Visit note: pressings and tooling subcontractor

They make car doors, body panels and press dies, and now send parts away for inspection. They want a large gantry coordinate measuring machine, with a table. Two similar firms asked for the same, so plan on 25 machines a year at a middle price.

**Measuring**
- Strokes 2000 across, 3300 along and 1500 mm up, at 250 mm/s on each axis.
- Length error within 0.05 mm anywhere in the volume, tested to ISO 10360-2. The room is dry and kept at 20 ± 2 °C.
- Panels must be probed from above and from the sides without being reclamped. Their probes have M8 mounts and weigh up to 0.1 kg with an extension.

**Parts**
- Table at least 1250 x 900 mm, for parts up to 500 kg and 1.1 m high.
- Dies arrive on skids and stay on the floor. The lowest measured edge is 400 mm up. A die 1.3 m long must fit in the volume with the table left in place.
- Trolleys come in from the front, through 2.2 m clear width, and from either side, through 1.7 m width and 1.5 m height.

**Site**
- Bay 4.0 x 5.2 m, with 5.1 m under the crane. A control cabinet may stand outside it.
- The slab takes 5.5 t for machine and table, without the part.
- One 230 V single-phase outlet, 2 kW, and ordinary shop air at 6 bar.

**Safety**
- Nothing may drop if power or air fails. An emergency stop must be in reach at every corner.

Our shop and suppliers are what any machine builder has: sheet metal, foundries, turning, plastics moulding, grinding, welding, milling, forging, extrusion, coating, and catalogue parts.

**Design reasoning**

**Where the long guides go**

The slab and the trolleys settle the layout. A gantry on travelling legs needs rails on the floor, right across the side openings. So I raise two fixed guide beams on four columns and let only a crossbeam travel. The columns stand 3020 mm apart across and 2500 along. Between their foot plates that leaves 2420 mm at the front and 1930 at the sides, with about 1725 under the beam covers.

Granite beams would be straight and stable, but one of 300 x 500 x 4600 mm weighs 0.3 x 0.5 x 4.6 x 2900 = 2.0 t. Two would take the whole machine past 5.5 t. I use a 200 x 300 x 10 steel tube with a separate 130 x 100 ground steel guide on top. Welding may bow the tube by several millimetres, so the guide is aligned on wedges, bedded in 10 mm of poured epoxy and held by sixteen M8 screws. No weld touches it, and it can be replaced. The price is bare steel, which needs that dry room.

Each beam sits on a dome in a cup at its rear column and on a roller in front. A 10 K change lengthens 2500 mm of steel by 0.3 mm, and the roller lets it. On the driven side a 3 mm blade holds the roller end sideways but bends along the beam.

Height comes from the dies. With the probe straight down, the stylus travels from 345 to 1845 mm above the floor. The table top at 585 leaves 1260 mm over it. Higher columns would give the table more stroke and lose the dies' lower edges.

**A light bridge on air**

Rolling guides over 3.3 m would bring friction and wear into a 0.05 mm budget, so all three axes run on air bearings, 31 pads in all. The crossbeam is a three-cell aluminium extrusion of 240 x 460 mm, 3364 long. Its section is about 26,200 mm², so it weighs 238 kg. The same section in steel would add some 450 kg to a moving mass that I estimate at 525 kg. At 1 m/s² that asks 980 N of the drive, against 525 N now. Thick corners in the extrusion give the M10 truck screws 23 mm of thread. All four faces are ground, coated with hard epoxy and ground again, because they are the X guide.

With 143 kg of carriage and ram at mid-span, the sag is 1400 x 3020³ / (48 x 69,000 x 7.0e8) = 0.017 mm. The guide beams are worse. At the front end of the stroke the crossbeam stands 615 mm beyond the columns. One truck then puts about 3.1 kN there, and the tube alone bends 3100 x 615² x 3115 / (3 x 210,000 x 1.2e8) = 0.05 mm. That equals the whole error allowance. The slope there, 3100 x 615 x 6845 / (6 x 210,000 x 1.2e8) = 0.000086, also swings a stylus 1.87 m lower by 0.16 mm. Both repeat, so the controller must map them out; if too much remains, the beams must be stiffened. In exchange the columns leave the bay open.

Temperature matters as much: 3300 mm of steel grows 0.076 mm in 2 K. Sensors therefore sit on both beams, the crossbeam, the ram and the part. The bridge is guided sideways only by the right truck. The left one just floats, since 3020 mm of aluminium grows 0.14 mm in 2 K and an air film is about 0.01 thick.

**Pushing from one side**

Two synchronised Y drives would push squarely, but cost a second rack, motor and amplifier. One drive on the right truck is enough if the side pads can take the yaw. At its 900 N peak, 1.77 m from the moving mass's centre, pads 1000 mm apart see 900 x 1.77 / 1.0 = 1590 N. Their disc springs preload them with 1990 N, so they stay closed. At 700 mm apart they would see 2280 N and open. A scale on each beam shows the remaining yaw to the controller.

The 1.27 N m motor drives through belts of 3.75:1 and 4:1 to a 40 mm pinion: 1.27 x 15 / 0.020 = 950 N. I limit it to 500 N rated and 900 peak to spare the belts. At 250 mm/s it turns at 1790 rpm, out of 3000. The drive swings on a pivot on the pitch line. The teeth push it away with 900 x tan 20° = 328 N, which is 262 N at the springs; they give 285. That margin is slim and leaves out the springs' tolerance, so their force must be measured and set on each drive. The swing removes backlash without a split pinion.

X uses the same drive with 0.64 N m and 10:1, so 320 N at the pinion, limited to 280. It needs 143 N at 1 m/s².

After a limit trip at full speed, Y stops in 0.25² x 525 / (2 x 500) = 33 mm of the 37 before its hydraulic dampers. X stops in 16 of its 17. That leaves X only 4 ms to react, so its limit stop must brake with the 600 N peak, which takes 7 mm.

**A ram that may not fall**

The ram is a 100 mm square aluminium extrusion, 2326 long with 6 mm walls. At full reach it hangs 1549 mm below its lowest pads, which stand 621 below the upper ones, and its end bends about 6 µm per newton. A touch probe presses with a small fraction of a newton.

It weighs 225 N with the head. A counterweight would add that mass to the carriage again and need its own path in the tower. I hang an air cylinder inside the ram instead: 725 mm² at 3.1 bar gives 225 N. Its rod hangs from a ball seat, so it puts no side load on the pads. If its hose fails, the Z motor still gives 275 N through its belt.

If power or air fails, two brakes close on strips bonded beside the pads' tracks. Each spring presses with 1000 N; at a friction of 0.4 the pair holds 800 N. To release one, air at 5.5 bar acts on 2626 mm² and gives 1440 N.

A bought motorised head with two axes reaches the sides of a panel. Holding 0.1 kg at 190 mm takes 0.19 N m of its 0.6.

**Making 25 a year**

Castings would need patterns and ageing for small batches. Columns, beams and stand are sawn tube and laser-cut plate, welded. The trucks, crossbeam, ram and tower posts start as extrusions and are then milled or ground. The carriage is four milled plates, 25 and 30 mm thick, bolted round the crossbeam. Truck and carriage joints are squared first, then reamed together for dowels, so those pieces are marked sets and can't be swapped singly. Round pads are turned aluminium. The oblong Y pads are stainless steel, stiffer under their ball seats. Covers are laser-cut and bent aluminium sheet.

Motors, belts, ball bearings, scales, switches, dampers, drag chains, air parts, guard hoops, probe head and granite plate are bought.

**Lines that travel 3.3 m**

Power, two signal trunks, the probe cable and air rise inside the right rear column and pass through the Y drag chain. All but the bridge's own trunk go on through the X chain. The Y chain's upper run is 880 + Y/2, so 1705 mm at the rear end of the stroke. I estimate that it spans only about 1000 by itself, so a stainless shelf carries it in the rear half and leaves 910 free at worst. The X chain has no shelf, so it is bought for 1100 mm unsupported.

**Putting it up and keeping it running**

Columns are levelled on hollow jack bushes, then beams, guides, rack and chain follow. The bridge is lowered on, the carriage closed round it from below, and the ram let in from above. Covers, head, table and the hoops behind the rear columns come last. For service the tower's front comes off forwards and its hood backwards. The Z read head slides out beside the fitted ram.

**Against the note**

- Strokes and 250 mm/s: met. The axes run 2040, 3380 and 1520 mm between their stops, and no motor needs more than Y's 1790 rpm.
- 0.05 mm length error: to be tested, after mapping. The air films are calculated only. At peak thrust I expect just 3 µm under the most loaded lift pad, so that is the first thing to measure.
- Probing from above and the sides, with M8 probes of 0.1 kg: met. The table stands in the middle of the X stroke, which passes its edges by 290 mm on either side. A level probe needs 190 of them, so even a part that fills the table can be reached all round.
- Table: met, 1420 x 1000 mm, with 1260 mm of height for 1.1 m parts. The lowest 240 mm of stroke lies below its top, so the controller, still to be programmed, must block it there.
- 500 kg part: met wherever its centre of mass lies over the table. With that centre over the table's front edge, the front foot carries 390 + 500 x 880 / 760 = 969 kg and its share of the stand, so the stand's eight feet are rated for 1250 kg each. Feet for 800 kg would be full with the centre only some 220 mm forward of the middle. Over a corner, plate and part together have their centre 500 x 710 / 1280 = 277 mm to the side, inside the outer supports at 450.
- Dies: met, down to 345 mm, with 1.96 m of the volume free behind the table.
- Ways in: met, also with the table in place. The columns leave 1930 x 1725 mm at the sides. The table stands square to the beams and far enough forward to keep 1730 of that width free behind it, less some 20 for the part sensor's cable. Turned by 10° and 350 mm further back, it would leave only 1260. It fills the machine's front opening, so I set the machine end for end in the bay: trolleys enter by the 2420 mm between its rear columns. Behind each of these a steel hoop, anchored to the floor, keeps them off the plugs and the air unit. Trolleys then use three of the four sides, so some leads from the columns to the cabinet must cross their way; these, and the air hose if it crosses too, need drive-over ramps, which are still to be planned with the cabinet's place.
- Bay: met by the standing machine, 3620 x 4680 mm and 4600 high. Lowering the carriage with its posts over the crossbeam takes about 5.0 m, and letting the ram in about 5.25, so the crane must be moved aside and both lifted from the floor. The buyer has yet to confirm that it can be, and that the roof is high enough.
- Slab: met. The specified mass is 4385 kg with table and hoops; the pieces add up to about 4.85 t, still under 5.5, so the specification must be corrected.
- Supply: to be tested. The machine takes 1050 W, but the cabinet that feeds it from 230 V is still to be designed. Air runs at 5.5 bar; the flow is to be tested.
- Power or air failure: met for holding the ram. Whether the 5 litre receiver keeps the pads afloat until the axes stop is to be tested.
- Emergency stops: met, with two on each column, on its inner and its outer face. With left-hand buttons alone, the left corners would have none in reach from inside, and the right ones none from outside. Their relay belongs to the cabinet.
- Middle price: not costed. The large crossbeam extrusion, at only 84 m a year, is the item to price first.

design.py (build123d, millimetres) builds the pieces and their assembly, and ends with product, the parts list, where each made piece names the folder of its shop programs. Part 1 of 5:

FILE: design.py
"""Gantry coordinate measuring machine on air bearings, strokes 2000 x 3300 x 1500, with its table."""

import functools
import math
from collections import namedtuple
from contextlib import contextmanager

from build123d import *


RIGHT, LEFT, BACK, FRONT, UP, DOWN = (1, 0, 0), (-1, 0, 0), (0, 1, 0), (0, -1, 0), (0, 0, 1), (0, 0, -1)
BOTH = (-1, 1)
PITCH = {2: 0.4, 3: 0.5, 4: 0.7, 5: 0.8, 6: 1, 8: 1.25, 10: 1.5, 12: 1.75, 16: 2, 20: 2.5}  # ISO 261
CLEAR = {3: 3.4, 4: 4.5, 5: 5.5, 6: 6.6, 8: 9, 10: 11, 20: 22}  # ISO 273
ROW_HOLE, ROW_SLOT = 6.6, (10, 6)  # for M5 in rows of 2 to 4.6 m, whose length scatters by 1 to 2
CAP_HEAD = {3: 5.5, 4: 7, 5: 8.5, 6: 10, 8: 13, 10: 16}  # ISO 4762
HEX_HEAD = {6: (10, 4), 16: (24, 10), 20: (30, 12.5)}  # ISO 4017


def corners(x, y):
    return [(i * x, j * y) for i in BOTH for j in BOTH]


def belt_centres(pitch, small, large, length):
    """The centre distance at which a toothed belt of that length lies tight."""
    r1, r2, centres = small * pitch / math.tau, large * pitch / math.tau, length / 4
    for _ in range(20):
        lean = math.asin((r2 - r1) / centres)
        centres = (length - math.pi * (r1 + r2) - 2 * lean * (r2 - r1)) / (2 * math.cos(lean))
    return centres


# Axes, and where they stand
STROKE_X, STROKE_Y, STROKE_Z = 2000, 3300, 1500
TRIP, OVERRUN_X, OVERRUN_Y, OVERRUN_Z = 3, 20, 40, 10  # beyond each end of a stroke: the limit switch, room to brake, then the end stop
TRAVEL_X, TRAVEL_Y, TRAVEL_Z = STROKE_X + 2 * OVERRUN_X, STROKE_Y + 2 * OVERRUN_Y, STROKE_Z + 2 * OVERRUN_Z
X_MIDDLE = 15  # of the stroke, halfway between the hoods of the two trucks
CARRIAGE_X, RAM_DROP, PROBE_TILT = 50, 580, 45
SHEET = 2  # covers
PLATE_EDGE = 0.5  # chamfer round the foot plates and the crossbeam's end plates

# Columns
COLUMN_X, COLUMN_Y, COLUMN_TOP = 1510, 1250, 1600
COLUMN_W, COLUMN_D, COLUMN_R = 420, 370, 35
COLUMN_WALL, COLUMN_CAP_T = 10, 20
SOLE_W, SOLE_D, SOLE_T = 590, 560, 30
FOOT_W, FOOT_D, FOOT_T, FOOT_Z = 600, 570, 25, 33
COLUMN_Z = FOOT_Z + FOOT_T
COLUMN_L = COLUMN_TOP - COLUMN_CAP_T - COLUMN_Z
ANCHORS = corners(248, 233)
FLOOR_ANCHORS = corners(248, 150)  # in the sole plate
FOOT_HOLD_DOWNS = [(s * 170, 0) for s in BOTH]  # under the column: two M6 hold the foot plate while its edges are chamfered
JACK_AF, JACK_THREAD, JACK_L = 22, 36, 26
WASHER_D, WASHER_T = 60, 15
GUSSET_L, GUSSET_H, GUSSET_T, GUSSET_NOSE, GUSSET_X, GUSSET_Y = 85, 105, 20, 12, 125, 105
CABLE_HOLE, CABLE_HOLE_D = (122, 122), 70  # in the column's cap
HAND_HOLE_Z, HAND_HOLE_D, HAND_HOLE_X, HATCH_H, HATCH_T = 250, 92, 100, 130, 5  # hole-sawn in the back of each column
# Thread, contacts and place on the connector plate: no two sockets have one size, so no plug fits another's
SOCKETS = {"power": (36, "14 poles of 25 A", (-HAND_HOLE_X, 0)), "carriage": (32, "37 poles", (0, 25)), "loop": (16, "8 poles", (0, -30)),
           "bridge": (25, "26 poles", (HAND_HOLE_X, 25)), "probe": (20, "19 poles", (HAND_HOLE_X, -30))}
HATCH_SOCKETS = {"Connector plate": list(SOCKETS), "Hand hole cover": ["loop"]}
AIR_UNIT_AT, RECEIVER_AT, AIR_ENTRY = (-40, 540), (-60, 900), (100, 1200)  # on the back of the right rear column
STOP_BUTTON_Z, STOP_BUTTON_DEPTH = 1200, 45  # on the left and the right face of each column

# Guide beams and their seats
BEAM_Z, BEAM_W, BEAM_TOP, BEAM_END, COVER_T, COVER_LIP = 1732, 300, 2245, 2340, 3, 17
END_CAP_L, END_CAP_TOP = 170, 2276
TUBE_W, TUBE_H, TUBE_WALL, TUBE_R, TUBE_L = 200, 300, 10, 24, 4620  # EN 10219
RISER_W, RISER_H, BEDDING_T = 30, 70, 10
GUIDE_W, GUIDE_H, GUIDE_L = 130, 100, 4600
GUIDE_SCREWS, GUIDE_SCREW_SUNK = [(5, 300 * k + 150) for k in range(-8, 8)], 46  # beside the lift pads' track
GUIDE_Z = BEAM_Z + TUBE_H + RISER_H + BEDDING_T + GUIDE_H
BULKHEAD_T, CAP_SCREWS_Z = 15, (70, 440)
CAP_SCREW_Y = (TUBE_L + BULKHEAD_T) / 2
COVER_SCREW_X, COVER_SCREWS_Y = 65, (-2050, -1050, -350, 350, 1050, 2050)
SADDLE_W, SADDLE_D, SADDLE_T, TIE_X, TIE_L, TIE_NUT_H = 290, 140, 25, 122, 190, 18
SEAT_D, SEAT_H, SPIGOT_D, SPIGOT_L = 130, BEAM_Z - SADDLE_T - COLUMN_TOP, 20, 12
DOME_R, DOME_H, CUP_H, CUP_SLOPE, CUP_BORE = 100, 55, 70, 30, 25
ROLLER_D, ROLLER_L, TROUGH = 40, 100, 4
BED_H = (SEAT_H - ROLLER_D) / 2 + TROUGH
BLADE_W, BLADE_T, BLADE_FOOT, BLADE_SCREW = 170, 3, 36, 65
BLADE_FOOT_SCREWS, BLADE_TOP_SCREWS = ([(s * BLADE_SCREW, v) for s in BOTH] for v in (SADDLE_D / 2 + 20, SEAT_H + SADDLE_T / 2))

# Air bearings
GAP, FILM = 28, 0.008  # from a guide face to the wall that carries its pads; the air film
PAD_H, GALLERY_Z, SOCKET_DEPTH, PORT_FLAT = 25, 6, 7, 1
Pad = namedtuple("Pad", "w length land groove jets jet springs")  # a round one has no length; the groove, that deep, lies a land's width inside the edge
PADS = {"Small pad": Pad(44, 0, 10, 0.01, 1, "Jet", "Light disc springs"), "Large pad": Pad(100, 0, 12, 0.02, 2, "Jet", "Heavy disc springs"),
        "Long pad": Pad(58, 120, 10, 0.025, 2, "Wide jet", None), "Side pad": Pad(96, 140, 10, 0.035, 2, "Wide jet", "Side disc springs")}
JETS = {"Jet": 0.2, "Wide jet": 0.25}
KEEPER_Y, KEEPER_D, KEEPER_DEPTH = 45, 7, 10  # an M6 screw stands loose in this hole: an oblong pad tilts, but turns less than a degree
BALL_R, STUD_D, STUD_L, STUD_NECK = 6, 16, 40, 4
BALL_Z = PAD_H - SOCKET_DEPTH + BALL_R * math.sqrt(2)
PLUNGER_COLLAR, PLUNGER_STEM, SPRING_SCREW_L = 6, 16, 31
STACKS = {"Light disc springs": 2.4, "Heavy disc springs": 2.95, "Side disc springs": 4.35}  # as fitted; free they are 3.4, 3.4 and 4.8

# Bridge
CROSS_L, CROSS_D, CROSS_H, CROSS_Y, END_PLATE_T = 3364, 240, 460, -215, 4
CROSS_WALL, CROSS_WEB, CROSS_WEB_Z, CROSS_CORNER = 14, 8, 77, 44
TRUCK_L, TRUCK_WEB, WALL = 1140, 30, 25
TRUCK_IN = GUIDE_W / 2 + GAP
TRUCK_OUT, TRUCK_TOP, TRUCK_FOOT = TRUCK_IN + WALL, GAP + TRUCK_WEB, -GUIDE_H - GAP
CROSS_Z = GUIDE_Z + TRUCK_TOP + CROSS_H / 2
SIDE_PAD_Y, UNDER_X = 500, 43
LIFT_X, LIFT_Y = -35, {"master": (-440, 210), "slave": (-440, 60)}  # the lift pads straddle the bridge's weight
WIPER_W, WIPER_T, WIPER_SCREW = 60, 5, 20
WEB_Z = GAP + TRUCK_WEB / 2
TRUCK_BOLTS, TRUCK_DOWELS = corners(78, 103), [(-50, -103), (50, 103)]
END_PLATE_SCREWS = corners(103, 213)
HOOK_T, HOOK_L, HOOK_SCREWS = 20, 80, [(109, -28), (109, 28)]
HOSE_X, HOSE_Y, CROSS_HOLE, CROSS_HOLE_D = 75, 152, (1560, -105), 25
SHOE_L, SHOE_IN, SHOE_OUT, SHOE_SKIRT, SHOE_LIP, SHOE_SCREWS = 992, 160, -125, 212, 50, corners(80, 450)  # the lip passes over the end cap
HOUSING_X, HOUSING_D, HOUSING_LOW, HOUSING_HIGH = 1380, 275, -194, 212
BRACKETS_X, BRACKET_Z, BRACKET_H, BRACKET_W, REAR_BRACKET_T, BRACKET_T = (-1415, 1385, 1648), -130, 60, 32, 5, 3
BRACKET_SCREWS = [(23, 10), (23, 36)]
STANDOFF_L = 60

# Scales, switches and stops
SCALE_W, SCALE_T, SCALE_SPARE, READER_L, READER_W, READER_H, READER_SCREW = 8, 0.2, 180, 44, 17, 27, 16
X_SCALE_Z, Z_READER_Z = 40, 100
READER_BAR, READER_BAR_H, READER_BAR_T, READER_BAR_SCREWS, READER_BAR_SLIDE = (-108, 12), 48, 4, [(-98, 0), (-66, 0)], 65
SWITCH_L, SWITCH_GAP, Y_SWITCH_Z, X_SWITCH = 40, 1, 14, (285, 60)
Y_SWITCH_Y, Y_FLAG_L, Y_FLAG_T, Y_FLAG_LIFT, Y_FLAG_SCREWS_Z, X_FLAG_L, X_FLAG_T = 420, 80, 3, 25, (175, 255), 60, 8
Y_FLAG_Y = STROKE_Y / 2 + TRIP + Y_SWITCH_Y + Y_FLAG_L / 2
X_FLAG_X = STROKE_X / 2 + TRIP + X_SWITCH[0] + X_FLAG_L / 2
BUFFER_D, BUFFER_H, STOP_W, STOP_T, STOP_H, STOP_SCREW = 22, 19, 80, 30, 56, 27
DAMPER_D, DAMPER_L, DAMPER_REACH, DAMPER_STROKE = 14, 80, 28, 20
X_DAMPER_Z, X_DAMPER_OUT, Y_DAMPER_X, Y_DAMPER_THREAD = 41, 4, 45, 25
Y_DAMPER_OUT = (TUBE_L - TRAVEL_Y - TRUCK_L) / 2 - DAMPER_REACH  # of its body, from the truck's end

# Drag chains
CHAIN_W, CHAIN_H, CHAIN_R, CHAIN_PITCH, CHAIN_END_T = 40, 25, 75, 40, 10
Y_CHAIN_X, Y_CHAIN_END, Y_CHAIN_RUN, X_CHAIN_Y, X_CHAIN_RUN, CHAIN_LEAD = 124.5, 40, 880, 315, 600, 160
Y_TRAY, Y_TRAY_Z, Y_TRAY_SCREWS, TRAY_T = (-1720, 1280), 98, (-1680, -980, -280, 420, 1120), 3
SHELF_W, SHELF_LEG, SHELF_GAP, SHELF_SLOT, RAMP_L, RAMP_ANGLE = 45, 36, 3, (12, 6), 40, 15  # under the Y chain's upper run
SHELF_START, SHELF_END, SHELF_Z = 100, Y_CHAIN_END + TRAVEL_Y / 2 + DAMPER_STROKE + 10, Y_TRAY_Z + 2 * CHAIN_R - SHELF_GAP
SHELF_SCREWS = [(SHELF_START + 30 + 400 * k, -20) for k in range(5)]
X_TRAY_L, X_TRAY_W, X_TRAY_H = 2840, 60, 30
X_CHAIN_Z = BRACKET_Z + BRACKET_H + TRAY_T
CHAIN_TOP = 2 * CHAIN_R + CHAIN_H + CHAIN_END_T
CHAIN_END_SCREWS = [(-60, -11), (-20, -11)]
CHAIN_SCREWS = [(CHAIN_LEAD + 12, 0), (CHAIN_LEAD + 32, 0)]
DUCT_Y, DUCT_W, DUCT_DEPTH, DUCT_PITCH, DUCT_PLAY = 144, 70, 16, 13, 3  # in the right truck's wall: takes the lines past the beam cover's lip

# Rack drives of X and Y
MODULE, PINION_TEETH, PINION_W, BACKLASH = 2, 20, 20, 0.08
PINION_R = MODULE * PINION_TEETH / 2
RACK_BACK, RACK_H, RACK_SCREW_Y, RACK_SCREW_PITCH, Y_RACK_GAPS, X_RACK_GAPS = 22, 20, -13, 330, 551, 339
GUTTER_T, GUTTER_WALL, GUTTER_H = 3, 2, 12
Pulley = namedtuple("Pulley", "teeth pitch bore hub")
MOTOR_PULLEY, Y_PULLEY, X_PULLEY, OVERHUNG_PULLEY = Pulley(24, 3, 14, 26), Pulley(90, 3, 14, 28), Pulley(60, 3, 14, 28), Pulley(90, 3, 12, 28)
COUNTER_PULLEY, OUTPUT_PULLEY, Z_PULLEY = Pulley(18, 5, 14, 24), Pulley(72, 5, 15, 32), Pulley(20, 5, 14, 26)
BELT_W, PULLEY_FACE, HUB_L, RIM_T = {3: 9, 5: 15}, {3: 10.3, 5: 17}, {3: 7.5, 5: 9}, 1.2  # HTD 3M and 5M
BELT_LAND, BELT_BACK, GROOVE = {3: 0.38, 5: 0.57}, {3: 0.8, 5: 0.9}, {3: (2, 1.3), 5: (3.2, 2.2)}
COUNTER_AT = (belt_centres(5, COUNTER_PULLEY.teeth, OUTPUT_PULLEY.teeth, 450), 0)
FIRST_STAGE, MOTOR_ANGLE = belt_centres(3, MOTOR_PULLEY.teeth, Y_PULLEY.teeth, 339), 125
MOTOR_AT = (COUNTER_AT[0] + FIRST_STAGE * math.cos(math.radians(MOTOR_ANGLE)), FIRST_STAGE * math.sin(math.radians(MOTOR_ANGLE)))
DRIVE_BASE_T, DRIVE_TOP_Z, DRIVE_TOP_T, FIRST_BELT_Z, SECOND_BELT_Z = 20, 74, 14, 65, 40
DRIVE_X, DRIVE_TOP_Y, DRIVE_BASE_Y = (-62, 150), (-64, 110), (-86, 110)
PILLARS, PILLAR_D, PILLAR_SEAT = [(x, y) for x in (-50, 135) for y in (-52, 85)], 14, 2
DRIVE_SCREWS = [(161, -PINION_R), (161, 48), (-40, -75)]  # the first is the pivot: on the pitch line, so that thrust doesn't swing the drive
SHOULDER_L, SHOULDER_PLAY, GUARD_SCREWS_X = 16, 0.1, (DRIVE_X[0] + 40, DRIVE_X[1] - 40)
MESH_BLOCK, MESH_BLOCK_T, MESH_BLOCK_H, MESH_SCREW, MESH_HEAD = (-40, 126), 18, 30, 18, 4
TENSIONER_D, TENSIONER_THROW, TENSIONER_H = 28, 3, 37
OUTPUT_R, COUNTER_R = (size.teeth * size.pitch / math.tau for size in (OUTPUT_PULLEY, COUNTER_PULLEY))
TENSIONER = (Pos(COUNTER_AT[0] / 2, 0) * Rot(0, 0, math.degrees(math.asin((OUTPUT_R - COUNTER_R) / COUNTER_AT[0])))
             * Pos(0, -(OUTPUT_R + COUNTER_R + TENSIONER_D) / 2 - BELT_BACK[5]))  # on the back of the output belt
TENSIONER_SCREW = tuple((TENSIONER * Pos(0, TENSIONER_THROW)).position)[:2]
BEARINGS = {6001: (12, 17.1, 28, 8), 6002: (15, 20.4, 32, 9)}  # bore, inner ring, outside, width
SEAT_GRIP, JOURNAL_GRIP = 0.02, 0.01  # one bearing of a shaft is pressed into its seat, the other floats; journals m5
BEARING_CLEARANCE = "C3"  # ISO 5753: wider than normal, as both rings of a locating bearing are pressed
FLOAT_ROOM = 1  # between a floating bearing and the floor of its seat
PULLEY_PLAY = 0.03  # pulleys slide on by hand
MOTOR_FRAME, MOTOR_PILOT, MOTOR_SHAFT, MOTOR_SHAFT_L, MOTOR_FLANGE_T, MOTOR_L = 60, 50, 14, 30, 6, {"X": 130, "Y": 155, "Z": 120}
MOTOR_SCREWS, MOTOR_SLIDE, NUT_RECESS = corners(35 / math.sqrt(2), 35 / math.sqrt(2)), 4, 6
FLAT, KEY_W, KEY_L, KEY_DEPTH, KEY_Z = 0.5, 5, 20, 3, 35  # DIN 6885 key
Y_PINION, X_PINION, X_RACK_SHIFT = (22, -20), (59, 77), 6 * math.pi * MODULE

# Carriage; its sizes count from the crossbeam's axis
WING_X, WING_FRONT, WING_BACK, WING_LOW, WING_HIGH = 320, -295, 235, -200, 400
BELLY_X, BELLY_BACK, BELLY_LOW, CHIN_LOW, CHIN_BACK = 215, 179, -305, -340, 135
TOWER_X, TOWER_FRONT, TOWER_SEAM, TOWER_BACK, TOWER_TOP, TOWER_R = 120, -375, -290, 0, 2100, 20
FLARE_Z, FLARE_R, APRON_LOW = 620, 150, 165
INNER_Y, INNER_Z = CROSS_D / 2 + GAP, CROSS_H / 2 + GAP
OUTER_Y, TOP_T = INNER_Y + WALL, TRUCK_WEB
DECK_Z = INNER_Z + TOP_T
X_STOP = TRAVEL_X / 2 + WING_X - SHEET + DAMPER_REACH + X_DAMPER_OUT + STOP_T / 2
FACE_PADS, TOP_PADS, BOTTOM_PADS = [(-230, 160), (230, 160), (70, -160)], [(-220, -10), (220, -10)], [(-140, -10), (140, -10)]
TOP_SCREWS_X, BOTTOM_SCREWS_X, PLATE_DOWEL_X, WING_SCREWS_Z = (-280, -130, 130, 280), (-185, -125, 125, 185), 155, (-150, 200)
BELLY_SCREWS_Y, TOWER_SCREW_Y, HOOD_SCREW_Y = (-100, 100), -318, -240
PANEL_SCREWS, APRON_SCREWS = [(x, z) for x in (-105, 105) for z in (-180, 55)], [(-80, 240), (80, 240)]

# Ram, tower frame, Z drive and brakes
RAM_W, RAM_Y, RAM_EDGE, ADAPTER_T = 100, -240, 3, 15
RAM_L, RAM_WALL, RAM_CORNER, RAM_SCREWS, RAM_CAP_T, RAM_CAP_X = 2326, 6, 20, corners(40, 40), 20, 58
PROBE_GLAND, SENSOR_GLAND, RAM_SENSOR_X, RAM_SENSOR_Z = (0, 34), (-24, 34), -12, 600  # both glands rise into the head plate's notch
Z_READER_Y = RAM_Y + RAM_W / 2 + GAP  # of the read head's foot
COLLAR_IN, COLLAR_WALL, COLLAR_H, Z_PAD_X, Z_PAD_Y = RAM_W / 2 + GAP, 20, 50, 27, -15
COLLAR_OUT, COLLAR_MID = COLLAR_IN + COLLAR_WALL, COLLAR_IN + COLLAR_WALL / 2
POST_W, POST_D, POST_WALL, POST_L, POST_SCREW, HEAD_PLATE_T = 40, 80, 3, 1680, 30, 20
POST_Z = DECK_Z + COLLAR_H
HEAD_PLATE_Z = POST_Z + POST_L
RAM_HIGHEST = HEAD_PLATE_Z - BUFFER_H - RAM_CAP_T  # of its top end
Z_PILLAR_L = RAM_HIGHEST - TRAVEL_Z - BUFFER_H - POST_Z
Z_SWITCHES = [RAM_HIGHEST + RAM_CAP_T - OVERRUN_Z + TRIP - POST_Z, RAM_HIGHEST - TRAVEL_Z + OVERRUN_Z - TRIP - POST_Z]
POST_CLAMPS, CABLE_CLAMP_H, CABLE_CLAMP_X = (200, 550, 900, 1500), 12, 9
Z_SHAFT_AT, Z_BELT_CENTRES, CHEEK_X, CHEEK_T, CHEEK_SCREWS_Y, Z_FIRST_BELT_X = (-135, 395), 1665, 45, 14, (-125, -85), 67
Z_MOTOR_ANGLE = 45
Z_MOTOR_WAY = (0, math.cos(math.radians(Z_MOTOR_ANGLE)), math.sin(math.radians(Z_MOTOR_ANGLE)))
Z_MOTOR_AT = (FIRST_STAGE * Z_MOTOR_WAY[1], FIRST_STAGE * Z_MOTOR_WAY[2])
Z_BELT_R = Z_PULLEY.teeth * Z_PULLEY.pitch / math.tau
CLAMP_W, CLAMP_L, CLAMP_T, CLAMP_SCREW, CLAMP_ROW = 40, 60, 8, 14, 15
CLAMP_Y = Z_SHAFT_AT[0] - Z_BELT_R - BELT_BACK[5] - CLAMP_T - RAM_Y
IDLER_Z, IDLER_X, IDLER_BLOCK_T, IDLER_BLOCK_H = Z_SHAFT_AT[1] + Z_BELT_CENTRES - HEAD_PLATE_Z - HEAD_PLATE_T, 14, 18, 40
BARREL_L, BALANCE_ROD_L, ROD_BALL_R, ROD_SEAT_D = 1570, 1620, 13, 22
BRAKE_Y, BRAKE_LIFT, BRAKE_BORE, BRAKE_ROD, BRAKE_Z = 40, 0.5, 63, 25, (5, 18, 60)  # body: nose, floor and mouth, from the strip's face
BRAKE_STRIP_W, BRAKE_STRIP_T, BRAKE_STRIP_L = 26, 2, TRAVEL_Z + 40
BRAKE_X = RAM_W / 2 + BRAKE_STRIP_T
BRAKE_W, BRAKE_SCREWS, BRAKE_CAP_SCREWS, LINING_T, PISTON_Z, SPRING_FITTED = 96, [(y, z) for y in (-40, 40) for z in (14, 50)], corners(32, 29), 3, (24, 38), 33

# Probe head
HEAD_W, HEAD_L, HEAD_D, TILT_DROP, KNUCKLE_L, EXTENSION_L, PROBE_L, STYLUS_L, HEAD_SCREWS = 78, 57, 62, 93, 32, 100, 38, 20, corners(22, 22)

# Boards and air
BOARD_W, BOARD_H, BOARD_T, BOARD_LIFT, BOARD_SCREWS = 120, 80, 1.6, 10, corners(55, 35)
PLUGS = {"trunk": (0, -27), "scale 1": (-35, 28), "scale 2": (-8, 28), "encoder 1": (16, 28), "encoder 2": (34, 28),
         "limit 1": (-45, 12), "limit 2": (-31, 12), "limit 3": (-17, 12), "limit 4": (-3, 12), "sensor": (10, 12), "valve": (22, 12)}
MANIFOLD_L, MANIFOLD_H, MANIFOLD_SCREW, OUTLETS = 100, 18, 40, [(x, y) for x in (-24, -12, 0, 12, 24) for y in (-7, 7)]
BRIDGE_BOARD, BRIDGE_MANIFOLD, BRIDGE_STRIP, BRIDGE_SENSOR = (1590, 128), (1570, 20), (1440, 150), (1450, 55)
CARRIAGE_BOARD, REAR_MANIFOLD, CARRIAGE_STRIP = (0, -70), (145, -40), (-145, -40)
FRONT_MANIFOLD, VALVE_AT, STRIP_SCREW, VALVE_SCREW, BEAM_SENSOR = (160, -40), (116, -120), 38, 36, (1500, 150)


# Features ----------------------------------------------------------------------------------------

Hole = namedtuple("Hole", "at along d depth through pitch reamed sink", defaults=(0, False, 0))
Pocket = namedtuple("Pocket", "at along w h r depth fit lengthwise")
Thread = namedtuple("Thread", "at along d depth pitch")
FEATURES, LEAD_IN = [], 0.8


def piece(make):
    """Builds a piece once, and keeps its holes, pockets and threads with it."""
    @functools.cache
    @functools.wraps(make)
    def built(*sizes):
        FEATURES.clear()
        part = make(*sizes)
        part.features = list(FEATURES)
        return part
    return built


def facing(at, along, x_dir=None):
    """The place at a point whose z axis runs along a direction."""
    return Plane(at, x_dir=x_dir or (BACK if along[0] else RIGHT), z_dir=along).location


def at_z(points, z):
    return [(x, y, z) for x, y in points]


def at_y(points, y):
    return [(x, y, z) for x, z in points]


def at_x(points, x):
    return [(x, y, z) for y, z in points]


def about(centre, points):
    return [(centre[0] + u, centre[1] + v) for u, v in points]


def pair(u, v):
    return [(-u, -v), (u, v)]


def block(x0, x1, y0, y1, z0, z1, mode=Mode.ADD):
    with Locations(((x0 + x1) / 2, (y0 + y1) / 2, (z0 + z1) / 2)):
        Box(abs(x1 - x0), abs(y1 - y0), abs(z1 - z0), mode=mode)


def barrel(d, z0, z1, at=(0, 0, 0), along=UP, mode=Mode.ADD):
    with Locations(facing(at, along) * Pos(0, 0, (z0 + z1) / 2)):
        Cylinder(d / 2, abs(z1 - z0), mode=mode)


def hexagon(af, z0, z1, mode=Mode.ADD):
    with BuildSketch(Plane.XY.offset(z0)) as section:
        RegularPolygon(af / 2, 6, major_radius=False)
    extrude(section.sketch, z1 - z0, mode=mode)


def prism(outline, start, end, plane=Plane.XY, r=0, voids=(), mode=Mode.ADD):
    """An outline with its corners rounded to r, extruded between two offsets of a plane."""
    with BuildSketch(plane.offset(start)) as section:
        Polygon(*outline, align=None)
        if r:
            fillet(section.vertices(), r)
        for void in voids:
            Polygon(*void, align=None, mode=Mode.SUBTRACT)
    extrude(section.sketch, end - start, dir=plane.z_dir, mode=mode)


def rectangle(x0, x1, y0, y1):
    return [(x0, y0), (x1, y0), (x1, y1), (x0, y1)]


def mirrored(half):
    """The whole of an outline that is symmetric about its second axis."""
    return half + [(-u, v) for u, v in reversed(half)]


def octagon(x, y0, y1, low, high):
    return mirrored([(x - low, y0), (x, y0 + low), (x, y1 - high), (x - high, y1)])


def turned(profile, mode=Mode.ADD):
    """Revolves corners (r, z) about z; (r, z, R) is reached on an arc."""
    with BuildSketch(Plane.XZ) as section:
        with BuildLine():
            for a, b in zip(profile, profile[1:] + profile[:1]):
                RadiusArc(a[:2], b[:2], b[2]) if len(b) == 3 else Line(a[:2], b)
        make_face()
    return revolve(section.sketch, Axis.Z, mode=mode)


def pin_profile(d, z0, z1, edge=0.5):
    return [(0, z0), (d / 2 - edge, z0), (d / 2, z0 + edge), (d / 2, z1 - edge), (d / 2 - edge, z1), (0, z1)]


def sink_tool(profile, points, along):
    tool = turned(profile, Mode.PRIVATE)
    with Locations(*[facing(at, along) for at in points]):
        add(tool, mode=Mode.SUBTRACT)


def pierce(points, along, d, depth):
    """Plain holes that the laser cuts, or that a bought part comes with."""
    sink_tool(rectangle(0, d / 2, 0, depth), points, along)


def pierce_slots(points, along, lengthwise, length, width, depth):
    with BuildSketch(*[Plane(facing(at, along, lengthwise)) for at in points]) as slots:
        SlotOverall(length, width)
    extrude(slots.sketch, depth, dir=along, mode=Mode.SUBTRACT)


def drill(points, along, d, depth, through=True, reamed=False, sink=0):
    mouth = [(sink / 2, 0), (d / 2, (sink - d) / 2)] if sink else [(d / 2, 0)]
    sink_tool([(0, 0), *mouth, (d / 2, depth), (0, depth + (0 if through else 0.3 * d))], points, along)
    FEATURES.extend(Hole(at, along, d, depth, through, 0, reamed, sink) for at in points)


def tap(points, along, d, depth, through=False, pitch=None):
    """Tapped holes; a blind one is drilled three pitches deeper than its thread."""
    pitch = pitch or PITCH[d]
    core, floor = (d - pitch) / 2, depth + 3 * pitch
    end = [(0, depth)] if through else [(core, depth), (core, floor), (0, floor + 0.6 * core)]
    sink_tool([(0, 0), (d / 2, 0), (d / 2, depth), *end], points, along)
    FEATURES.extend(Hole(at, along, d, depth, through, pitch) for at in points)


def pocket(points, along, w, h, r, depth, lengthwise=None):
    planes = [Plane(facing(at, along, lengthwise)) for at in points]
    with BuildSketch(*planes) as floor:
        RectangleRounded(w, h, r)
    extrude(floor.sketch, depth, dir=along, mode=Mode.SUBTRACT)
    FEATURES.extend(Pocket(at, along, w, h, r, depth, False, tuple(planes[0].x_dir)) for at in points)


def slot(points, along, lengthwise, width, travel, depth):
    pocket(points, along, width + travel, width, width / 2 - 0.05, depth, lengthwise)


def bore(points, along, d, depth, fit=False):
    """A fitting one has a lead-in."""
    mouth = [(d / 2 + LEAD_IN, 0), (d / 2, LEAD_IN)] if fit else [(d / 2, 0)]
    sink_tool([(0, 0), *mouth, (d / 2, depth), (0, depth)], points, along)
    FEATURES.extend(Pocket(at, along, d, d, d / 2, depth, fit, None) for at in points)


def counterbore(points, along, size, depth):
    drill(points, along, CLEAR[size], depth)
    bore(points, along, math.ceil(CAP_HEAD[size]) + 1, size + 1)


def thread(d, z0, z1, pitch=None):
    """Notes an outside thread on the z axis."""
    FEATURES.append(Thread((0, 0, z0), UP if z1 > z0 else DOWN, d, abs(z1 - z0), pitch or PITCH[d]))


def groove(root, z, width):
    turned(rectangle(root / 2, root / 2 + 5, z - width / 2, z + width / 2), Mode.SUBTRACT)


def shank(d, z0, z1, pitch=None):
    barrel(d, z0, z1)
    thread(d, z0, z1, pitch)


def flange(start, end, out, up, height, t=SHEET, r=None, ears=(0, 0)):
    """A square flange on the edge start to end of a sheet's outer face; ears widen it into a box's corners."""
    r, run = r or t, Vector(end) - Vector(start)
    way = run.normalized()
    plane = Plane(start, x_dir=out, z_dir=Vector(out).cross(Vector(up)))
    with BuildSketch(plane) as bend:
        with Locations((0, r + t)):
            Circle(r + t)
            Circle(r, mode=Mode.SUBTRACT)
        Rectangle(r + t, r + t, align=Align.MIN, mode=Mode.INTERSECT)
    extrude(bend.sketch, run.length, dir=way)
    with BuildSketch(Plane(Vector(start) - way * ears[0], x_dir=out, z_dir=plane.z_dir)) as leg:
        Polygon(*rectangle(r, r + t, r + t, height), align=None)
    extrude(leg.sketch, run.length + sum(ears), dir=way)


BEND = 2 * SHEET  # outer radius of a cover's bends
LAP, BUTT = BEND - 0.2, SHEET - 0.2  # ears of the outer and the inner flange at a closed corner


def box_tube(w, h, wall, r, start, end, plane=Plane.XY):
    with BuildSketch(plane.offset(start)) as section:
        RectangleRounded(w, h, r)
        RectangleRounded(w - 2 * wall, h - 2 * wall, r - wall, mode=Mode.SUBTRACT)
    extrude(section.sketch, end - start)


# Columns and seats -------------------------------------------------------------------------------

@piece
def make_sole_plate():
    with BuildPart() as plate:
        prism(rectangle(-SOLE_W / 2, SOLE_W / 2, -SOLE_D / 2, SOLE_D / 2), 0, SOLE_T, r=10)
        tap(at_z(ANCHORS, SOLE_T), DOWN, 20, SOLE_T, through=True)
        drill(at_z(FLOOR_ANCHORS, SOLE_T), DOWN, 17.5, SOLE_T, sink=34)  # ISO 10642 M16, into sleeve anchors in the foundation
    return plate.part


@piece
def make_foot_plate():
    with BuildPart() as plate:
        prism(rectangle(-FOOT_W / 2, FOOT_W / 2, -FOOT_D / 2, FOOT_D / 2), 0, FOOT_T, r=10)
        chamfer(plate.edges().filter_by(Plane.XY), PLATE_EDGE)
        pierce([(0, 0, 0)], UP, 280, FOOT_T)  # vents the column
        drill(at_z(FOOT_HOLD_DOWNS, FOOT_T), DOWN, CLEAR[6], FOOT_T)
        tap(at_z(ANCHORS, FOOT_T), DOWN, JACK_THREAD, FOOT_T, through=True, pitch=2)
    return plate.part


JACK_BUSH = pin_profile(JACK_THREAD, 0, JACK_L, 1.5)


@piece
def make_jack_bush():
    """A hollow levelling screw. It ends below the foot's top face, so that the bolt through it clamps foot, thread and sole together."""
    with BuildPart() as bush:
        turned(JACK_BUSH)
        thread(JACK_THREAD, 0, JACK_L, 2)
        hexagon(JACK_AF + 0.1, 0, JACK_L, Mode.SUBTRACT)
    return bush.part


@piece
def make_clamp_washer():
    with BuildPart() as washer:
        barrel(WASHER_D, 0, WASHER_T)
        pierce([(0, 0, 0)], UP, CLEAR[20], WASHER_T)
    return washer.part


@piece
def make_gusset():
    with BuildPart() as gusset:
        prism([(0, 0), (GUSSET_L, 0), (GUSSET_L, GUSSET_NOSE), (GUSSET_NOSE, GUSSET_H), (0, GUSSET_H)], -GUSSET_T / 2, GUSSET_T / 2, Plane.XZ)
    return gusset.part


AIR_UNIT_SCREWS, RECEIVER_SCREWS, STOP_BUTTON_SCREWS = pair(95, 0), pair(0, 205), pair(0, 40)


def hand_holes(cover):
    return sorted({SOCKETS[name][2][0] for name in HATCH_SOCKETS[cover]})


def hatch_corners(cover, inset=12):
    """With the usual inset, the places of its screws."""
    return corners(max(hand_holes(cover)) + HATCH_H / 2 - inset, HATCH_H / 2 - inset)


def column_tube(cover):
    box_tube(COLUMN_W, COLUMN_D, COLUMN_WALL, COLUMN_R, 0, COLUMN_L)
    drill([(x, COLUMN_D / 2, HAND_HOLE_Z) for x in hand_holes(cover)], FRONT, HAND_HOLE_D, COLUMN_WALL)
    tap(at_y(about((0, HAND_HOLE_Z), hatch_corners(cover)), COLUMN_D / 2), FRONT, 6, COLUMN_WALL, through=True)
    for s in BOTH:
        drill([(s * COLUMN_W / 2, 0, STOP_BUTTON_Z)], (-s, 0, 0), 30, COLUMN_WALL)
        tap(at_x(about((0, STOP_BUTTON_Z), STOP_BUTTON_SCREWS), s * COLUMN_W / 2), (-s, 0, 0), 6, COLUMN_WALL, through=True)


@piece
def make_column():
    with BuildPart() as column:
        column_tube("Hand hole cover")
    return column.part


@piece
def make_service_column():
    """The right rear column: cables and air rise inside it."""
    face = COLUMN_D / 2
    with BuildPart() as column:
        column_tube("Connector plate")
        tap(at_y([AIR_ENTRY], face), FRONT, 20, COLUMN_WALL, through=True, pitch=1.5)
        tap(at_y(about(AIR_UNIT_AT, AIR_UNIT_SCREWS) + about(RECEIVER_AT, RECEIVER_SCREWS), face), FRONT, 6, COLUMN_WALL, through=True)
        drill(at_y([AIR_UNIT_AT], face), FRONT, 12, COLUMN_WALL)
    return column.part


def hatch(cover):
    """Closes a column's hand holes. Its sockets are screwed in first, and wired outside the column."""
    w, h = max(hatch_corners(cover, 0))
    prism(rectangle(-w, w, -h, h), -HATCH_T, 0, Plane.XZ, r=10)
    pierce(at_y(hatch_corners(cover), 0), BACK, CLEAR[6], HATCH_T)
    for size, _, at in (SOCKETS[name] for name in HATCH_SOCKETS[cover]):
        tap(at_y([at], HATCH_T), FRONT, size, HATCH_T, through=True, pitch=1.5)


@piece
def make_connector_plate():
    with BuildPart() as plate:
        hatch("Connector plate")
    return plate.part


@piece
def make_hand_hole_cover():
    with BuildPart() as plate:
        hatch("Hand hole cover")
    return plate.part


@piece
def make_column_cap():
    with BuildPart() as cap:
        prism(rectangle(-COLUMN_W / 2, COLUMN_W / 2, -COLUMN_D / 2, COLUMN_D / 2), -COLUMN_CAP_T, 0, r=COLUMN_R)
        pierce(at_z([CABLE_HOLE], 0), DOWN, CABLE_HOLE_D, COLUMN_CAP_T)
        drill([(0, 0, 0)], DOWN, SPIGOT_D, COLUMN_CAP_T, reamed=True)
        tap(at_z(pair(TIE_X, 0), 0), DOWN, 20, COLUMN_CAP_T, through=True)
        tap(at_z(BLADE_FOOT_SCREWS, 0), DOWN, 8, COLUMN_CAP_T, through=True)
    return cap.part


def seat_foot(height):
    spigot = SPIGOT_D / 2 - 0.02
    return [(0, -SPIGOT_L), (spigot - 1, -SPIGOT_L), (spigot, 1 - SPIGOT_L), (spigot, 0), (SEAT_D / 2 - 1, 0), (SEAT_D / 2, 1), (SEAT_D / 2, height)]


CUP_RISE = math.tan(math.radians(CUP_SLOPE))
CUP_APEX = SEAT_H - DOME_H + DOME_R - DOME_R / math.cos(math.radians(CUP_SLOPE))
CUP_HOLLOW = [((CUP_H - CUP_APEX) / CUP_RISE, CUP_H), (CUP_BORE / 2, CUP_APEX + CUP_RISE * CUP_BORE / 2), (CUP_BORE / 2, 38), (0, 38 - 0.3 * CUP_BORE)]
SEAT_CUP, ROLLER_BED = seat_foot(CUP_H) + CUP_HOLLOW, seat_foot(BED_H) + [(0, BED_H)]
SEAT_DOME = [*seat_foot(DOME_H - DOME_R + math.sqrt(DOME_R**2 - SEAT_D**2 / 4)), (0, DOME_H, -DOME_R)]


@piece
def make_seat_cup():
    """With the dome, the fixed point of a beam: it tilts but doesn't slide."""
    with BuildPart() as cup:
        turned(SEAT_CUP)
    return cup.part


@piece
def make_seat_dome():
    with BuildPart() as dome:
        turned(SEAT_DOME)
    return dome.part


@piece
def make_roller_bed():
    """Two of these and a roller let the beam grow along its length."""
    with BuildPart() as bed:
        turned(ROLLER_BED)
        pocket([(0, 0, BED_H)], DOWN, ROLLER_L + 0.4, 38, 6.5, TROUGH)
    return bed.part


SEAT_ROLLER = pin_profile(ROLLER_D, -ROLLER_L / 2, ROLLER_L / 2, 1)


@piece
def make_seat_roller():
    with BuildPart() as roller:
        turned(SEAT_ROLLER)
    return roller.part


@piece
def make_tie_blade():
    """Holds the right beam sideways at its roller, against the drive's 650 N; 0.3 of growth bends it to 60 MPa."""
    half, face, bend = BLADE_W / 2, SADDLE_D / 2, 2 * BLADE_T
    with BuildPart() as blade:
        block(-half, half, face, face + BLADE_T, bend, SEAT_H + SADDLE_T - 1)
        flange((-half, face, bend), (half, face, bend), DOWN, BACK, BLADE_FOOT, BLADE_T)
        pierce(at_y(BLADE_TOP_SCREWS, face), BACK, CLEAR[8], BLADE_T)
        pierce(at_z(BLADE_FOOT_SCREWS, 0), UP, CLEAR[8], BLADE_T)
    return blade.part


# Guide beams -------------------------------------------------------------------------------------

@piece
def make_saddle():
    with BuildPart() as saddle:
        prism(rectangle(-SADDLE_W / 2, SADDLE_W / 2, -SADDLE_D / 2, SADDLE_D / 2), -SADDLE_T, 0, r=10)
        drill([(0, 0, 0)], DOWN, SPIGOT_D, SADDLE_T, reamed=True)
        drill(at_z(pair(TIE_X, 0), 0), DOWN, 24, SADDLE_T)
        tap([(s * BLADE_SCREW, SADDLE_D / 2, -SADDLE_T / 2) for s in BOTH], FRONT, 8, 16)
    return saddle.part


def beam_tube():
    box_tube(TUBE_W, TUBE_H, TUBE_WALL, TUBE_R, -TUBE_L / 2, TUBE_L / 2, Plane.XZ.shift_origin((0, 0, TUBE_H / 2)))
    tap([(s * COVER_SCREW_X, y, 0) for s in BOTH for y in COVER_SCREWS_Y], UP, 5, TUBE_WALL, through=True)
    tap(at_x([BEAM_SENSOR], TUBE_W / 2), LEFT, 4, TUBE_WALL, through=True)


@piece
def make_master_beam():
    with BuildPart() as beam:
        beam_tube()
        tap([(TUBE_W / 2, y, Y_TRAY_Z - 18) for y in Y_TRAY_SCREWS], LEFT, 5, TUBE_WALL, through=True)
        tap(at_x(about((0, SHELF_Z), SHELF_SCREWS), TUBE_W / 2), LEFT, 5, TUBE_WALL, through=True)
    return beam.part


@piece
def make_slave_beam():
    with BuildPart() as beam:
        beam_tube()
        tap([(TUBE_W / 2, s * Y_FLAG_Y, z) for s in BOTH for z in Y_FLAG_SCREWS_Z], LEFT, 5, TUBE_WALL, through=True)
    return beam.part


@piece
def make_riser():
    with BuildPart() as riser:
        block(-RISER_W / 2, RISER_W / 2, -GUIDE_L / 2, GUIDE_L / 2, 0, RISER_H)
        tap(at_z(GUIDE_SCREWS, RISER_H), DOWN, 8, 24)
    return riser.part


@piece
def make_bedding():
    """Poured under the guide while it lies aligned on wedges; it takes up the 7 mm by which a welded beam may bow."""
    with BuildPart() as resin:
        block(-RISER_W / 2, RISER_W / 2, -GUIDE_L / 2, GUIDE_L / 2, 0, BEDDING_T)
        pierce(at_z(GUIDE_SCREWS, 0), UP, CLEAR[8], BEDDING_T)
    return resin.part


def rack_screws(gaps):
    count = int(gaps * math.pi * MODULE / 2 / RACK_SCREW_PITCH)
    return [(k * RACK_SCREW_PITCH, RACK_SCREW_Y) for k in range(-count, count + 1)]


def guide_bar():
    """Bare steel, ground on all four faces. It is screwed to the finished beam: no weld bends it, and it can be changed."""
    block(-GUIDE_W / 2, GUIDE_W / 2, -GUIDE_L / 2, GUIDE_L / 2, -GUIDE_H, 0)
    drill(at_z(GUIDE_SCREWS, 0), DOWN, 20, GUIDE_SCREW_SUNK, through=False)
    drill(at_z(GUIDE_SCREWS, -GUIDE_SCREW_SUNK), DOWN, CLEAR[8], GUIDE_H - GUIDE_SCREW_SUNK, sink=17.92)  # ISO 10642 M8


@piece
def make_master_guide():
    with BuildPart() as guide:
        guide_bar()
        tap([(Y_PINION[0] + PINION_R - v, Y_PINION[1] + u, 0) for u, v in rack_screws(Y_RACK_GAPS)], DOWN, 5, 14)
    return guide.part


@piece
def make_slave_guide():
    with BuildPart() as guide:
        guide_bar()
    return guide.part


@piece
def make_bulkhead():
    """The truck's damper strikes its crest."""
    half, crest, shoulder = BEAM_W / 2 - COVER_T, BEAM_W / 2 - COVER_LIP - 13, BEAM_TOP - BEAM_Z - 10
    outline = mirrored([(half, 0), (half, shoulder), (crest, shoulder), (crest, END_CAP_TOP - BEAM_Z - 8)])
    with BuildPart() as plate:
        prism(outline, -BULKHEAD_T / 2, BULKHEAD_T / 2, Plane.XZ, r=10)
        pierce([(0, -BULKHEAD_T / 2, TUBE_H / 2)], BACK, 140, BULKHEAD_T)  # vent and lifting hole
        for s in BOTH:
            tap([(s * half, 0, z) for z in CAP_SCREWS_Z], (-s, 0, 0), 5, 10)
    return plate.part


@piece
def make_beam_cover():
    """The black side of a guide beam; two of them make the trough in which the truck runs."""
    side, end, top, bend = BEAM_W / 2, BEAM_END - 10, BEAM_TOP - BEAM_Z, 2 * COVER_T
    with BuildPart() as cover:
        block(side - COVER_T, side, -end, end, bend - COVER_T, top - bend)
        flange((side, -end, top - bend), (side, end, top - bend), UP, LEFT, COVER_LIP, COVER_T)
        flange((side, -end, bend - COVER_T), (side, end, bend - COVER_T), DOWN, LEFT, side - COVER_SCREW_X + 12, COVER_T)
        for s in BOTH:  # room for the saddle and the cables
            block(0, side, s * (COLUMN_Y - SADDLE_D / 2 - 12), s * (COLUMN_Y + CABLE_HOLE[1] + 40), -COVER_T, bend, Mode.SUBTRACT)
        pierce_slots([(COVER_SCREW_X, y, 0) for y in COVER_SCREWS_Y], DOWN, BACK, *ROW_SLOT, COVER_T)
        pierce_slots([(side, s * CAP_SCREW_Y, z) for s in BOTH for z in CAP_SCREWS_Z], LEFT, BACK, *ROW_SLOT, COVER_T)
    return cover.part


END_CAP_X = BEAM_W / 2 + 0.1 + SHEET


@piece
def make_end_cap():
    low, high, half = -COVER_T - 0.5 - SHEET + BEND, END_CAP_TOP - BEAM_Z - BEND, END_CAP_X - BEND
    with BuildPart() as cap:
        block(-half, half, -SHEET, 0, low, high)
        for s in BOTH:
            flange((s * half, 0, low), (s * half, 0, high), (s, 0, 0), FRONT, END_CAP_L, ears=(LAP, LAP))
        for z, out in ((low, DOWN), (high, UP)):
            flange((-half, 0, z), (half, 0, z), out, FRONT, END_CAP_L, ears=(BUTT, BUTT))
        pierce([(-END_CAP_X, CAP_SCREW_Y - BEAM_END, z) for z in CAP_SCREWS_Z], RIGHT, 6, 2 * END_CAP_X)
    return cap.part


def rack_end(gaps):
    return round(gaps * math.pi * MODULE / 2) + 1


def rack(gaps):
    """Module 2, 20 degrees (ISO 53); the pitch line is the x axis."""
    pitch, lean = math.pi * MODULE, math.tan(math.radians(20))
    half, tip, root = pitch / 4 + BACKLASH / 2, MODULE, -1.25 * MODULE
    teeth = [(k * pitch + side * (half + y * lean), y) for k in range(-(gaps // 2), gaps // 2 + 1) for side, y in ((-1, tip), (-1, root), (1, root), (1, tip))]
    end = rack_end(gaps)
    prism([(-end, -RACK_BACK), (end, -RACK_BACK), (end, tip), *reversed(teeth), (-end, tip)], 0, RACK_H)
    drill(at_z(rack_screws(gaps), RACK_H), DOWN, ROW_HOLE, RACK_H)


@piece
def make_y_rack():
    with BuildPart() as bar:
        rack(Y_RACK_GAPS)
    return bar.part


@piece
def make_x_rack():
    with BuildPart() as bar:
        rack(X_RACK_GAPS)
    return bar.part


GUTTER_EDGE = 2 * PINION_R + MODULE + 2 + GUTTER_WALL
GUTTER_SECTION = [(-RACK_BACK, -GUTTER_T), (GUTTER_EDGE, -GUTTER_T), (GUTTER_EDGE, GUTTER_H - GUTTER_T), (GUTTER_EDGE - GUTTER_WALL, GUTTER_H - GUTTER_T),
                  (GUTTER_EDGE - GUTTER_WALL, 0), (-RACK_BACK, 0)]


def gutter(gaps):
    """Lies under rack and pinion, and keeps their grease and wear off the pads' track."""
    prism(GUTTER_SECTION, -rack_end(gaps) - 20, rack_end(gaps) + 20, Plane.YZ)
    drill(at_z(rack_screws(gaps), 0), DOWN, ROW_HOLE, GUTTER_T)


@piece
def make_y_gutter():
    with BuildPart() as tray:
        gutter(Y_RACK_GAPS)
    return tray.part


@piece
def make_x_gutter():
    with BuildPart() as tray:
        gutter(X_RACK_GAPS)
    return tray.part

@piece
def make_stop_block():
    with BuildPart() as stop:
        prism(rectangle(-STOP_W / 2, STOP_W / 2, 0, STOP_H), -STOP_T / 2, STOP_T / 2, Plane.XZ, r=1)
        counterbore(at_z(pair(STOP_SCREW, 0), STOP_H), DOWN, 8, STOP_H)
        tap([(0, -STOP_T / 2, X_DAMPER_Z)], BACK, DAMPER_D, STOP_T, through=True, pitch=1.5)
    return stop.part


@piece
def make_y_flag():
    """Covers the limit switch from the end of the stroke until the damper is home."""
    with BuildPart() as flag:
        prism(rectangle(-Y_FLAG_L / 2, Y_FLAG_L / 2, Y_FLAG_SCREWS_Z[0] - 15, GUIDE_Z - BEAM_Z + 2 * Y_SWITCH_Z), 0, Y_FLAG_T, Plane.YZ, r=3)
        pierce([(0, 0, z) for z in Y_FLAG_SCREWS_Z], RIGHT, CLEAR[5], Y_FLAG_T)
    return flag.part


Y_TRAY_SECTION = [(0, 0), (0, -30), (TRAY_T, -30), (TRAY_T, -TRAY_T), (45, -TRAY_T), (45, 0)]


@piece
def make_y_tray():
    with BuildPart() as tray:
        prism(Y_TRAY_SECTION, -Y_TRAY[1], -Y_TRAY[0], Plane.XZ)
        drill([(0, y, -18) for y in Y_TRAY_SCREWS], RIGHT, ROW_HOLE, TRAY_T)
        drill([(Y_CHAIN_X - TUBE_W / 2, Y_CHAIN_END + u, 0) for u, _ in CHAIN_SCREWS], DOWN, CLEAR[4], TRAY_T)
    return tray.part


@piece
def make_y_glide_shelf():
    """Carries the Y chain's upper run in the rear half of the stroke, between the beam's wall and its cover; the top face is z = 0."""
    with BuildPart() as shelf:
        with BuildSketch(Plane.YZ.offset(BEND)):  # floor and lead-in ramp
            with BuildLine():
                floor = Line((SHELF_END, -SHEET / 2), (SHELF_START, -SHEET / 2))
                crest = JernArc(floor @ 1, floor % 1, BEND - SHEET / 2, RAMP_ANGLE)
                PolarLine(crest @ 1, RAMP_L, direction=crest % 1)
            trace(line_width=SHEET)
        extrude(amount=SHELF_W - BEND, dir=RIGHT)
        flange((BEND, SHELF_START + 10, 0), (BEND, SHELF_END, 0), LEFT, DOWN, SHELF_LEG)
        pierce_slots(at_x(SHELF_SCREWS, 0), RIGHT, UP, *SHELF_SLOT, SHEET)  # upright, to set it parallel to the guide
    return shelf.part


# Air bearings ------------------------------------------------------------------------------------

PAD_GROOVE_W, PAD_GROOVE_R = 1, 4  # grooves hold about a tenth of the film's air, so that the pads don't hammer
JET_OUTSIDE, JET_T, JET_FLOOR, GALLERY_D = 2, 1, 1.05, 4.2


def port_x(size):
    return size.w / 2 - (0 if size.length else PORT_FLAT)


def jet_places(size):
    return pair(size.w / 2 - size.land, 0) if size.jets == 2 else [(0, 0)]


def air_feed(size):
    """A gallery leads from the port to the jets; one for two jets is drilled from both ends, and plugged at the far one."""
    for x, along in [(port_x(size), LEFT), (-size.w / 2, RIGHT)][:size.jets]:
        tap([(x, 0, GALLERY_Z)], along, 5, 6.5)
        drill([(x, 0, GALLERY_Z)], along, GALLERY_D, abs(x) + 1, through=False)
    drill(at_z(jet_places(size), 0), UP, 1, GALLERY_Z - 1.5, through=False)
    bore(at_z(jet_places(size), 0), UP, JET_OUTSIDE + 0.05, JET_FLOOR)


def round_pad(size):
    """The ball seat lets the pad lie flat; the barb's ring seals on a milled face."""
    ring, half = size.w / 2 - size.land, PAD_GROOVE_W / 2
    turned(pin_profile(size.w, 0, PAD_H)[:-1] + [(SOCKET_DEPTH, PAD_H), (0, PAD_H - SOCKET_DEPTH)])
    turned(rectangle(ring - half, ring + half, 0, size.groove), Mode.SUBTRACT)
    if size.jets == 1:
        block(-ring, ring, -half, half, 0, size.groove, Mode.SUBTRACT)
        block(-half, half, -ring, ring, 0, size.groove, Mode.SUBTRACT)
    block(port_x(size), size.w, -size.w, size.w, 0, 2 * GALLERY_Z, Mode.SUBTRACT)
    air_feed(size)


def oblong_pad(size):
    """Short and of steel, so that it stays flat under its ball."""
    prism(rectangle(-size.w / 2, size.w / 2, -size.length / 2, size.length / 2), 0, PAD_H, r=5)
    with BuildSketch() as ring:
        for grown, mode in ((PAD_GROOVE_W, Mode.ADD), (-PAD_GROOVE_W, Mode.SUBTRACT)):
            RectangleRounded(size.w - 2 * size.land + grown, size.length - 2 * size.land + grown, PAD_GROOVE_R + grown / 2, mode=mode)
    extrude(ring.sketch, size.groove, mode=Mode.SUBTRACT)
    air_feed(size)
    drill([(0, 0, PAD_H)], DOWN, 4, SOCKET_DEPTH - 1, through=False, sink=2 * SOCKET_DEPTH)
    drill([(0, -KEEPER_Y, PAD_H)], DOWN, KEEPER_D, KEEPER_DEPTH, through=False)


@piece
def make_large_pad():
    """At 5.5 bar its film is 9 um under 1330 N of preload, and 5 um under 2040 N."""
    with BuildPart() as pad:
        round_pad(PADS["Large pad"])
    return pad.part


@piece
def make_long_pad():
    """Four lift the 525 kg bridge, with 820 to 1940 N each on films of 14 to 5 um. It bows 2 um, and bears 2600 N at 5.5 bar."""
    with BuildPart() as pad:
        oblong_pad(PADS["Long pad"])
    return pad.part


@piece
def make_side_pad():
    """Its film is 10 um under 1990 N of preload; the drive's 900 N peak adds or takes 1590 N. It bears 4450 N at 5.5 bar."""
    with BuildPart() as pad:
        oblong_pad(PADS["Side pad"])
    return pad.part


@piece
def make_small_pad():
    """Its film is 9 um under 285 N of preload."""
    with BuildPart() as pad:
        round_pad(PADS["Small pad"])
    return pad.part


KEY_AF, KEY_SOCKET, KEY_PILOT = 6, 7, 10  # hexagon socket of the studs
BALL_TIP = [(0, -BALL_R), (BALL_R, 0, -BALL_R)]
BALL_STUD = [*BALL_TIP, (BALL_R, STUD_NECK), *pin_profile(STUD_D, STUD_NECK, STUD_L, 0.8)[1:]]
BALL_PLUNGER = [*BALL_TIP, (BALL_R, PLUNGER_COLLAR), (2.97, PLUNGER_COLLAR), *pin_profile(5.94, 0, PLUNGER_COLLAR + PLUNGER_STEM)[3:]]
MESH_PLUNGER = [*pin_profile(2 * BALL_R, PLUNGER_COLLAR - MESH_HEAD, PLUNGER_COLLAR)[:3], *BALL_PLUNGER[2:]]
SPRING_SCREW = pin_profile(STUD_D, 0, SPRING_SCREW_L, 0.8)


@piece
def make_ball_stud():
    with BuildPart() as stud:
        turned(BALL_STUD)
        thread(STUD_D, STUD_NECK, STUD_L, 1)
        drill([(0, 0, STUD_L)], DOWN, KEY_AF, KEY_PILOT, through=False)
        hexagon(KEY_AF + 0.05, STUD_L - KEY_SOCKET, STUD_L, Mode.SUBTRACT)
    return stud.part


@piece
def make_ball_plunger():
    with BuildPart() as plunger:
        turned(BALL_PLUNGER)
    return plunger.part


@piece
def make_mesh_plunger():
    with BuildPart() as plunger:
        turned(MESH_PLUNGER)
    return plunger.part


@piece
def make_spring_screw():
    """Guides the plunger and sets the preload of its disc springs."""
    with BuildPart() as screw:
        turned(SPRING_SCREW)
        thread(STUD_D, 0, SPRING_SCREW_L, 1)
        drill([(0, 0, 0)], UP, KEY_AF, SPRING_SCREW_L)
        hexagon(KEY_AF + 0.05, SPRING_SCREW_L - KEY_SOCKET, SPRING_SCREW_L, Mode.SUBTRACT)
    return screw.part


def stud_holes(points, along, depth):
    tap(points, along, STUD_D, depth, through=True, pitch=1)


# Bridge ------------------------------------------------------------------------------------------

CROSS_SECTION = octagon(CROSS_D / 2, -CROSS_H / 2, CROSS_H / 2, 1, 1)
CROSS_CELLS = [octagon(CROSS_D / 2 - CROSS_WALL, CROSS_WALL - CROSS_H / 2, -CROSS_WEB_Z - CROSS_WEB / 2, CROSS_CORNER, 6),
               octagon(CROSS_D / 2 - CROSS_WALL, CROSS_WEB / 2 - CROSS_WEB_Z, CROSS_WEB_Z - CROSS_WEB / 2, 6, 6),
               octagon(CROSS_D / 2 - CROSS_WALL, CROSS_WEB_Z + CROSS_WEB / 2, CROSS_H / 2 - CROSS_WALL, 6, CROSS_CORNER)]
X_FLAG_SCREWS = pair(15, 0)


@piece
def make_crossbeam():
    """A three-cell extrusion, ground, coated with hard epoxy and ground again: its four faces are the X guide."""
    top, back = CROSS_H / 2, CROSS_D / 2
    with BuildPart() as beam:
        prism(CROSS_SECTION, -CROSS_L / 2, CROSS_L / 2, Plane.YZ, voids=CROSS_CELLS)
        for s in BOTH:
            tap(at_x(END_PLATE_SCREWS, s * CROSS_L / 2), (-s, 0, 0), 5, 12)
            tap(at_z(about((s * COLUMN_X, 0), TRUCK_BOLTS), -top), UP, 10, 23)
            drill(at_z(about((s * COLUMN_X, 0), TRUCK_DOWELS), -top), UP, 8, 14, through=False, reamed=True)
            tap(at_z(about((X_MIDDLE + s * X_FLAG_X, X_SWITCH[1]), X_FLAG_SCREWS), top), DOWN, 5, CROSS_WALL + 1, through=True)
        tap([(CARRIAGE_X + X_PINION[0] - X_RACK_SHIFT - u, X_PINION[1] + PINION_R - v, top) for u, v in rack_screws(X_RACK_GAPS)], DOWN, 5, 14)
        fixings = {8: about((X_MIDDLE, 0), corners(X_STOP, STOP_SCREW)), 5: [at for x in BRACKETS_X for at in about((x, BRACKET_Z), BRACKET_SCREWS)],
                   4: about(BRIDGE_MANIFOLD, pair(MANIFOLD_SCREW, 9)) + about(BRIDGE_STRIP, pair(STRIP_SCREW, 0)) + [BRIDGE_SENSOR],
                   3: about(BRIDGE_BOARD, BOARD_SCREWS)}
        for size, points in fixings.items():
            tap(at_y(points, back), FRONT, size, CROSS_WALL + 2, through=True)
        drill(at_y([CROSS_HOLE], back), FRONT, CROSS_HOLE_D, CROSS_WALL)  # the left truck's hoses and leads run in the lowest cell
        drill([(-COLUMN_X, 0, -top)], UP, CROSS_HOLE_D, CROSS_WALL)
    return beam.part


@piece
def make_end_plate():
    with BuildPart() as plate:
        prism(rectangle(-CROSS_D / 2, CROSS_D / 2, -CROSS_H / 2, CROSS_H / 2), 0, END_PLATE_T, r=2)
        chamfer(plate.edges().group_by(Axis.Z)[-1], PLATE_EDGE)
        pierce(at_z(END_PLATE_SCREWS, 0), UP, CLEAR[5], END_PLATE_T)
    return plate.part


TRUCK_SECTION = mirrored([(TRUCK_IN - 3, GAP), (TRUCK_IN, GAP - 3), (TRUCK_IN, TRUCK_FOOT), (TRUCK_OUT, TRUCK_FOOT), (TRUCK_OUT, TRUCK_TOP)])
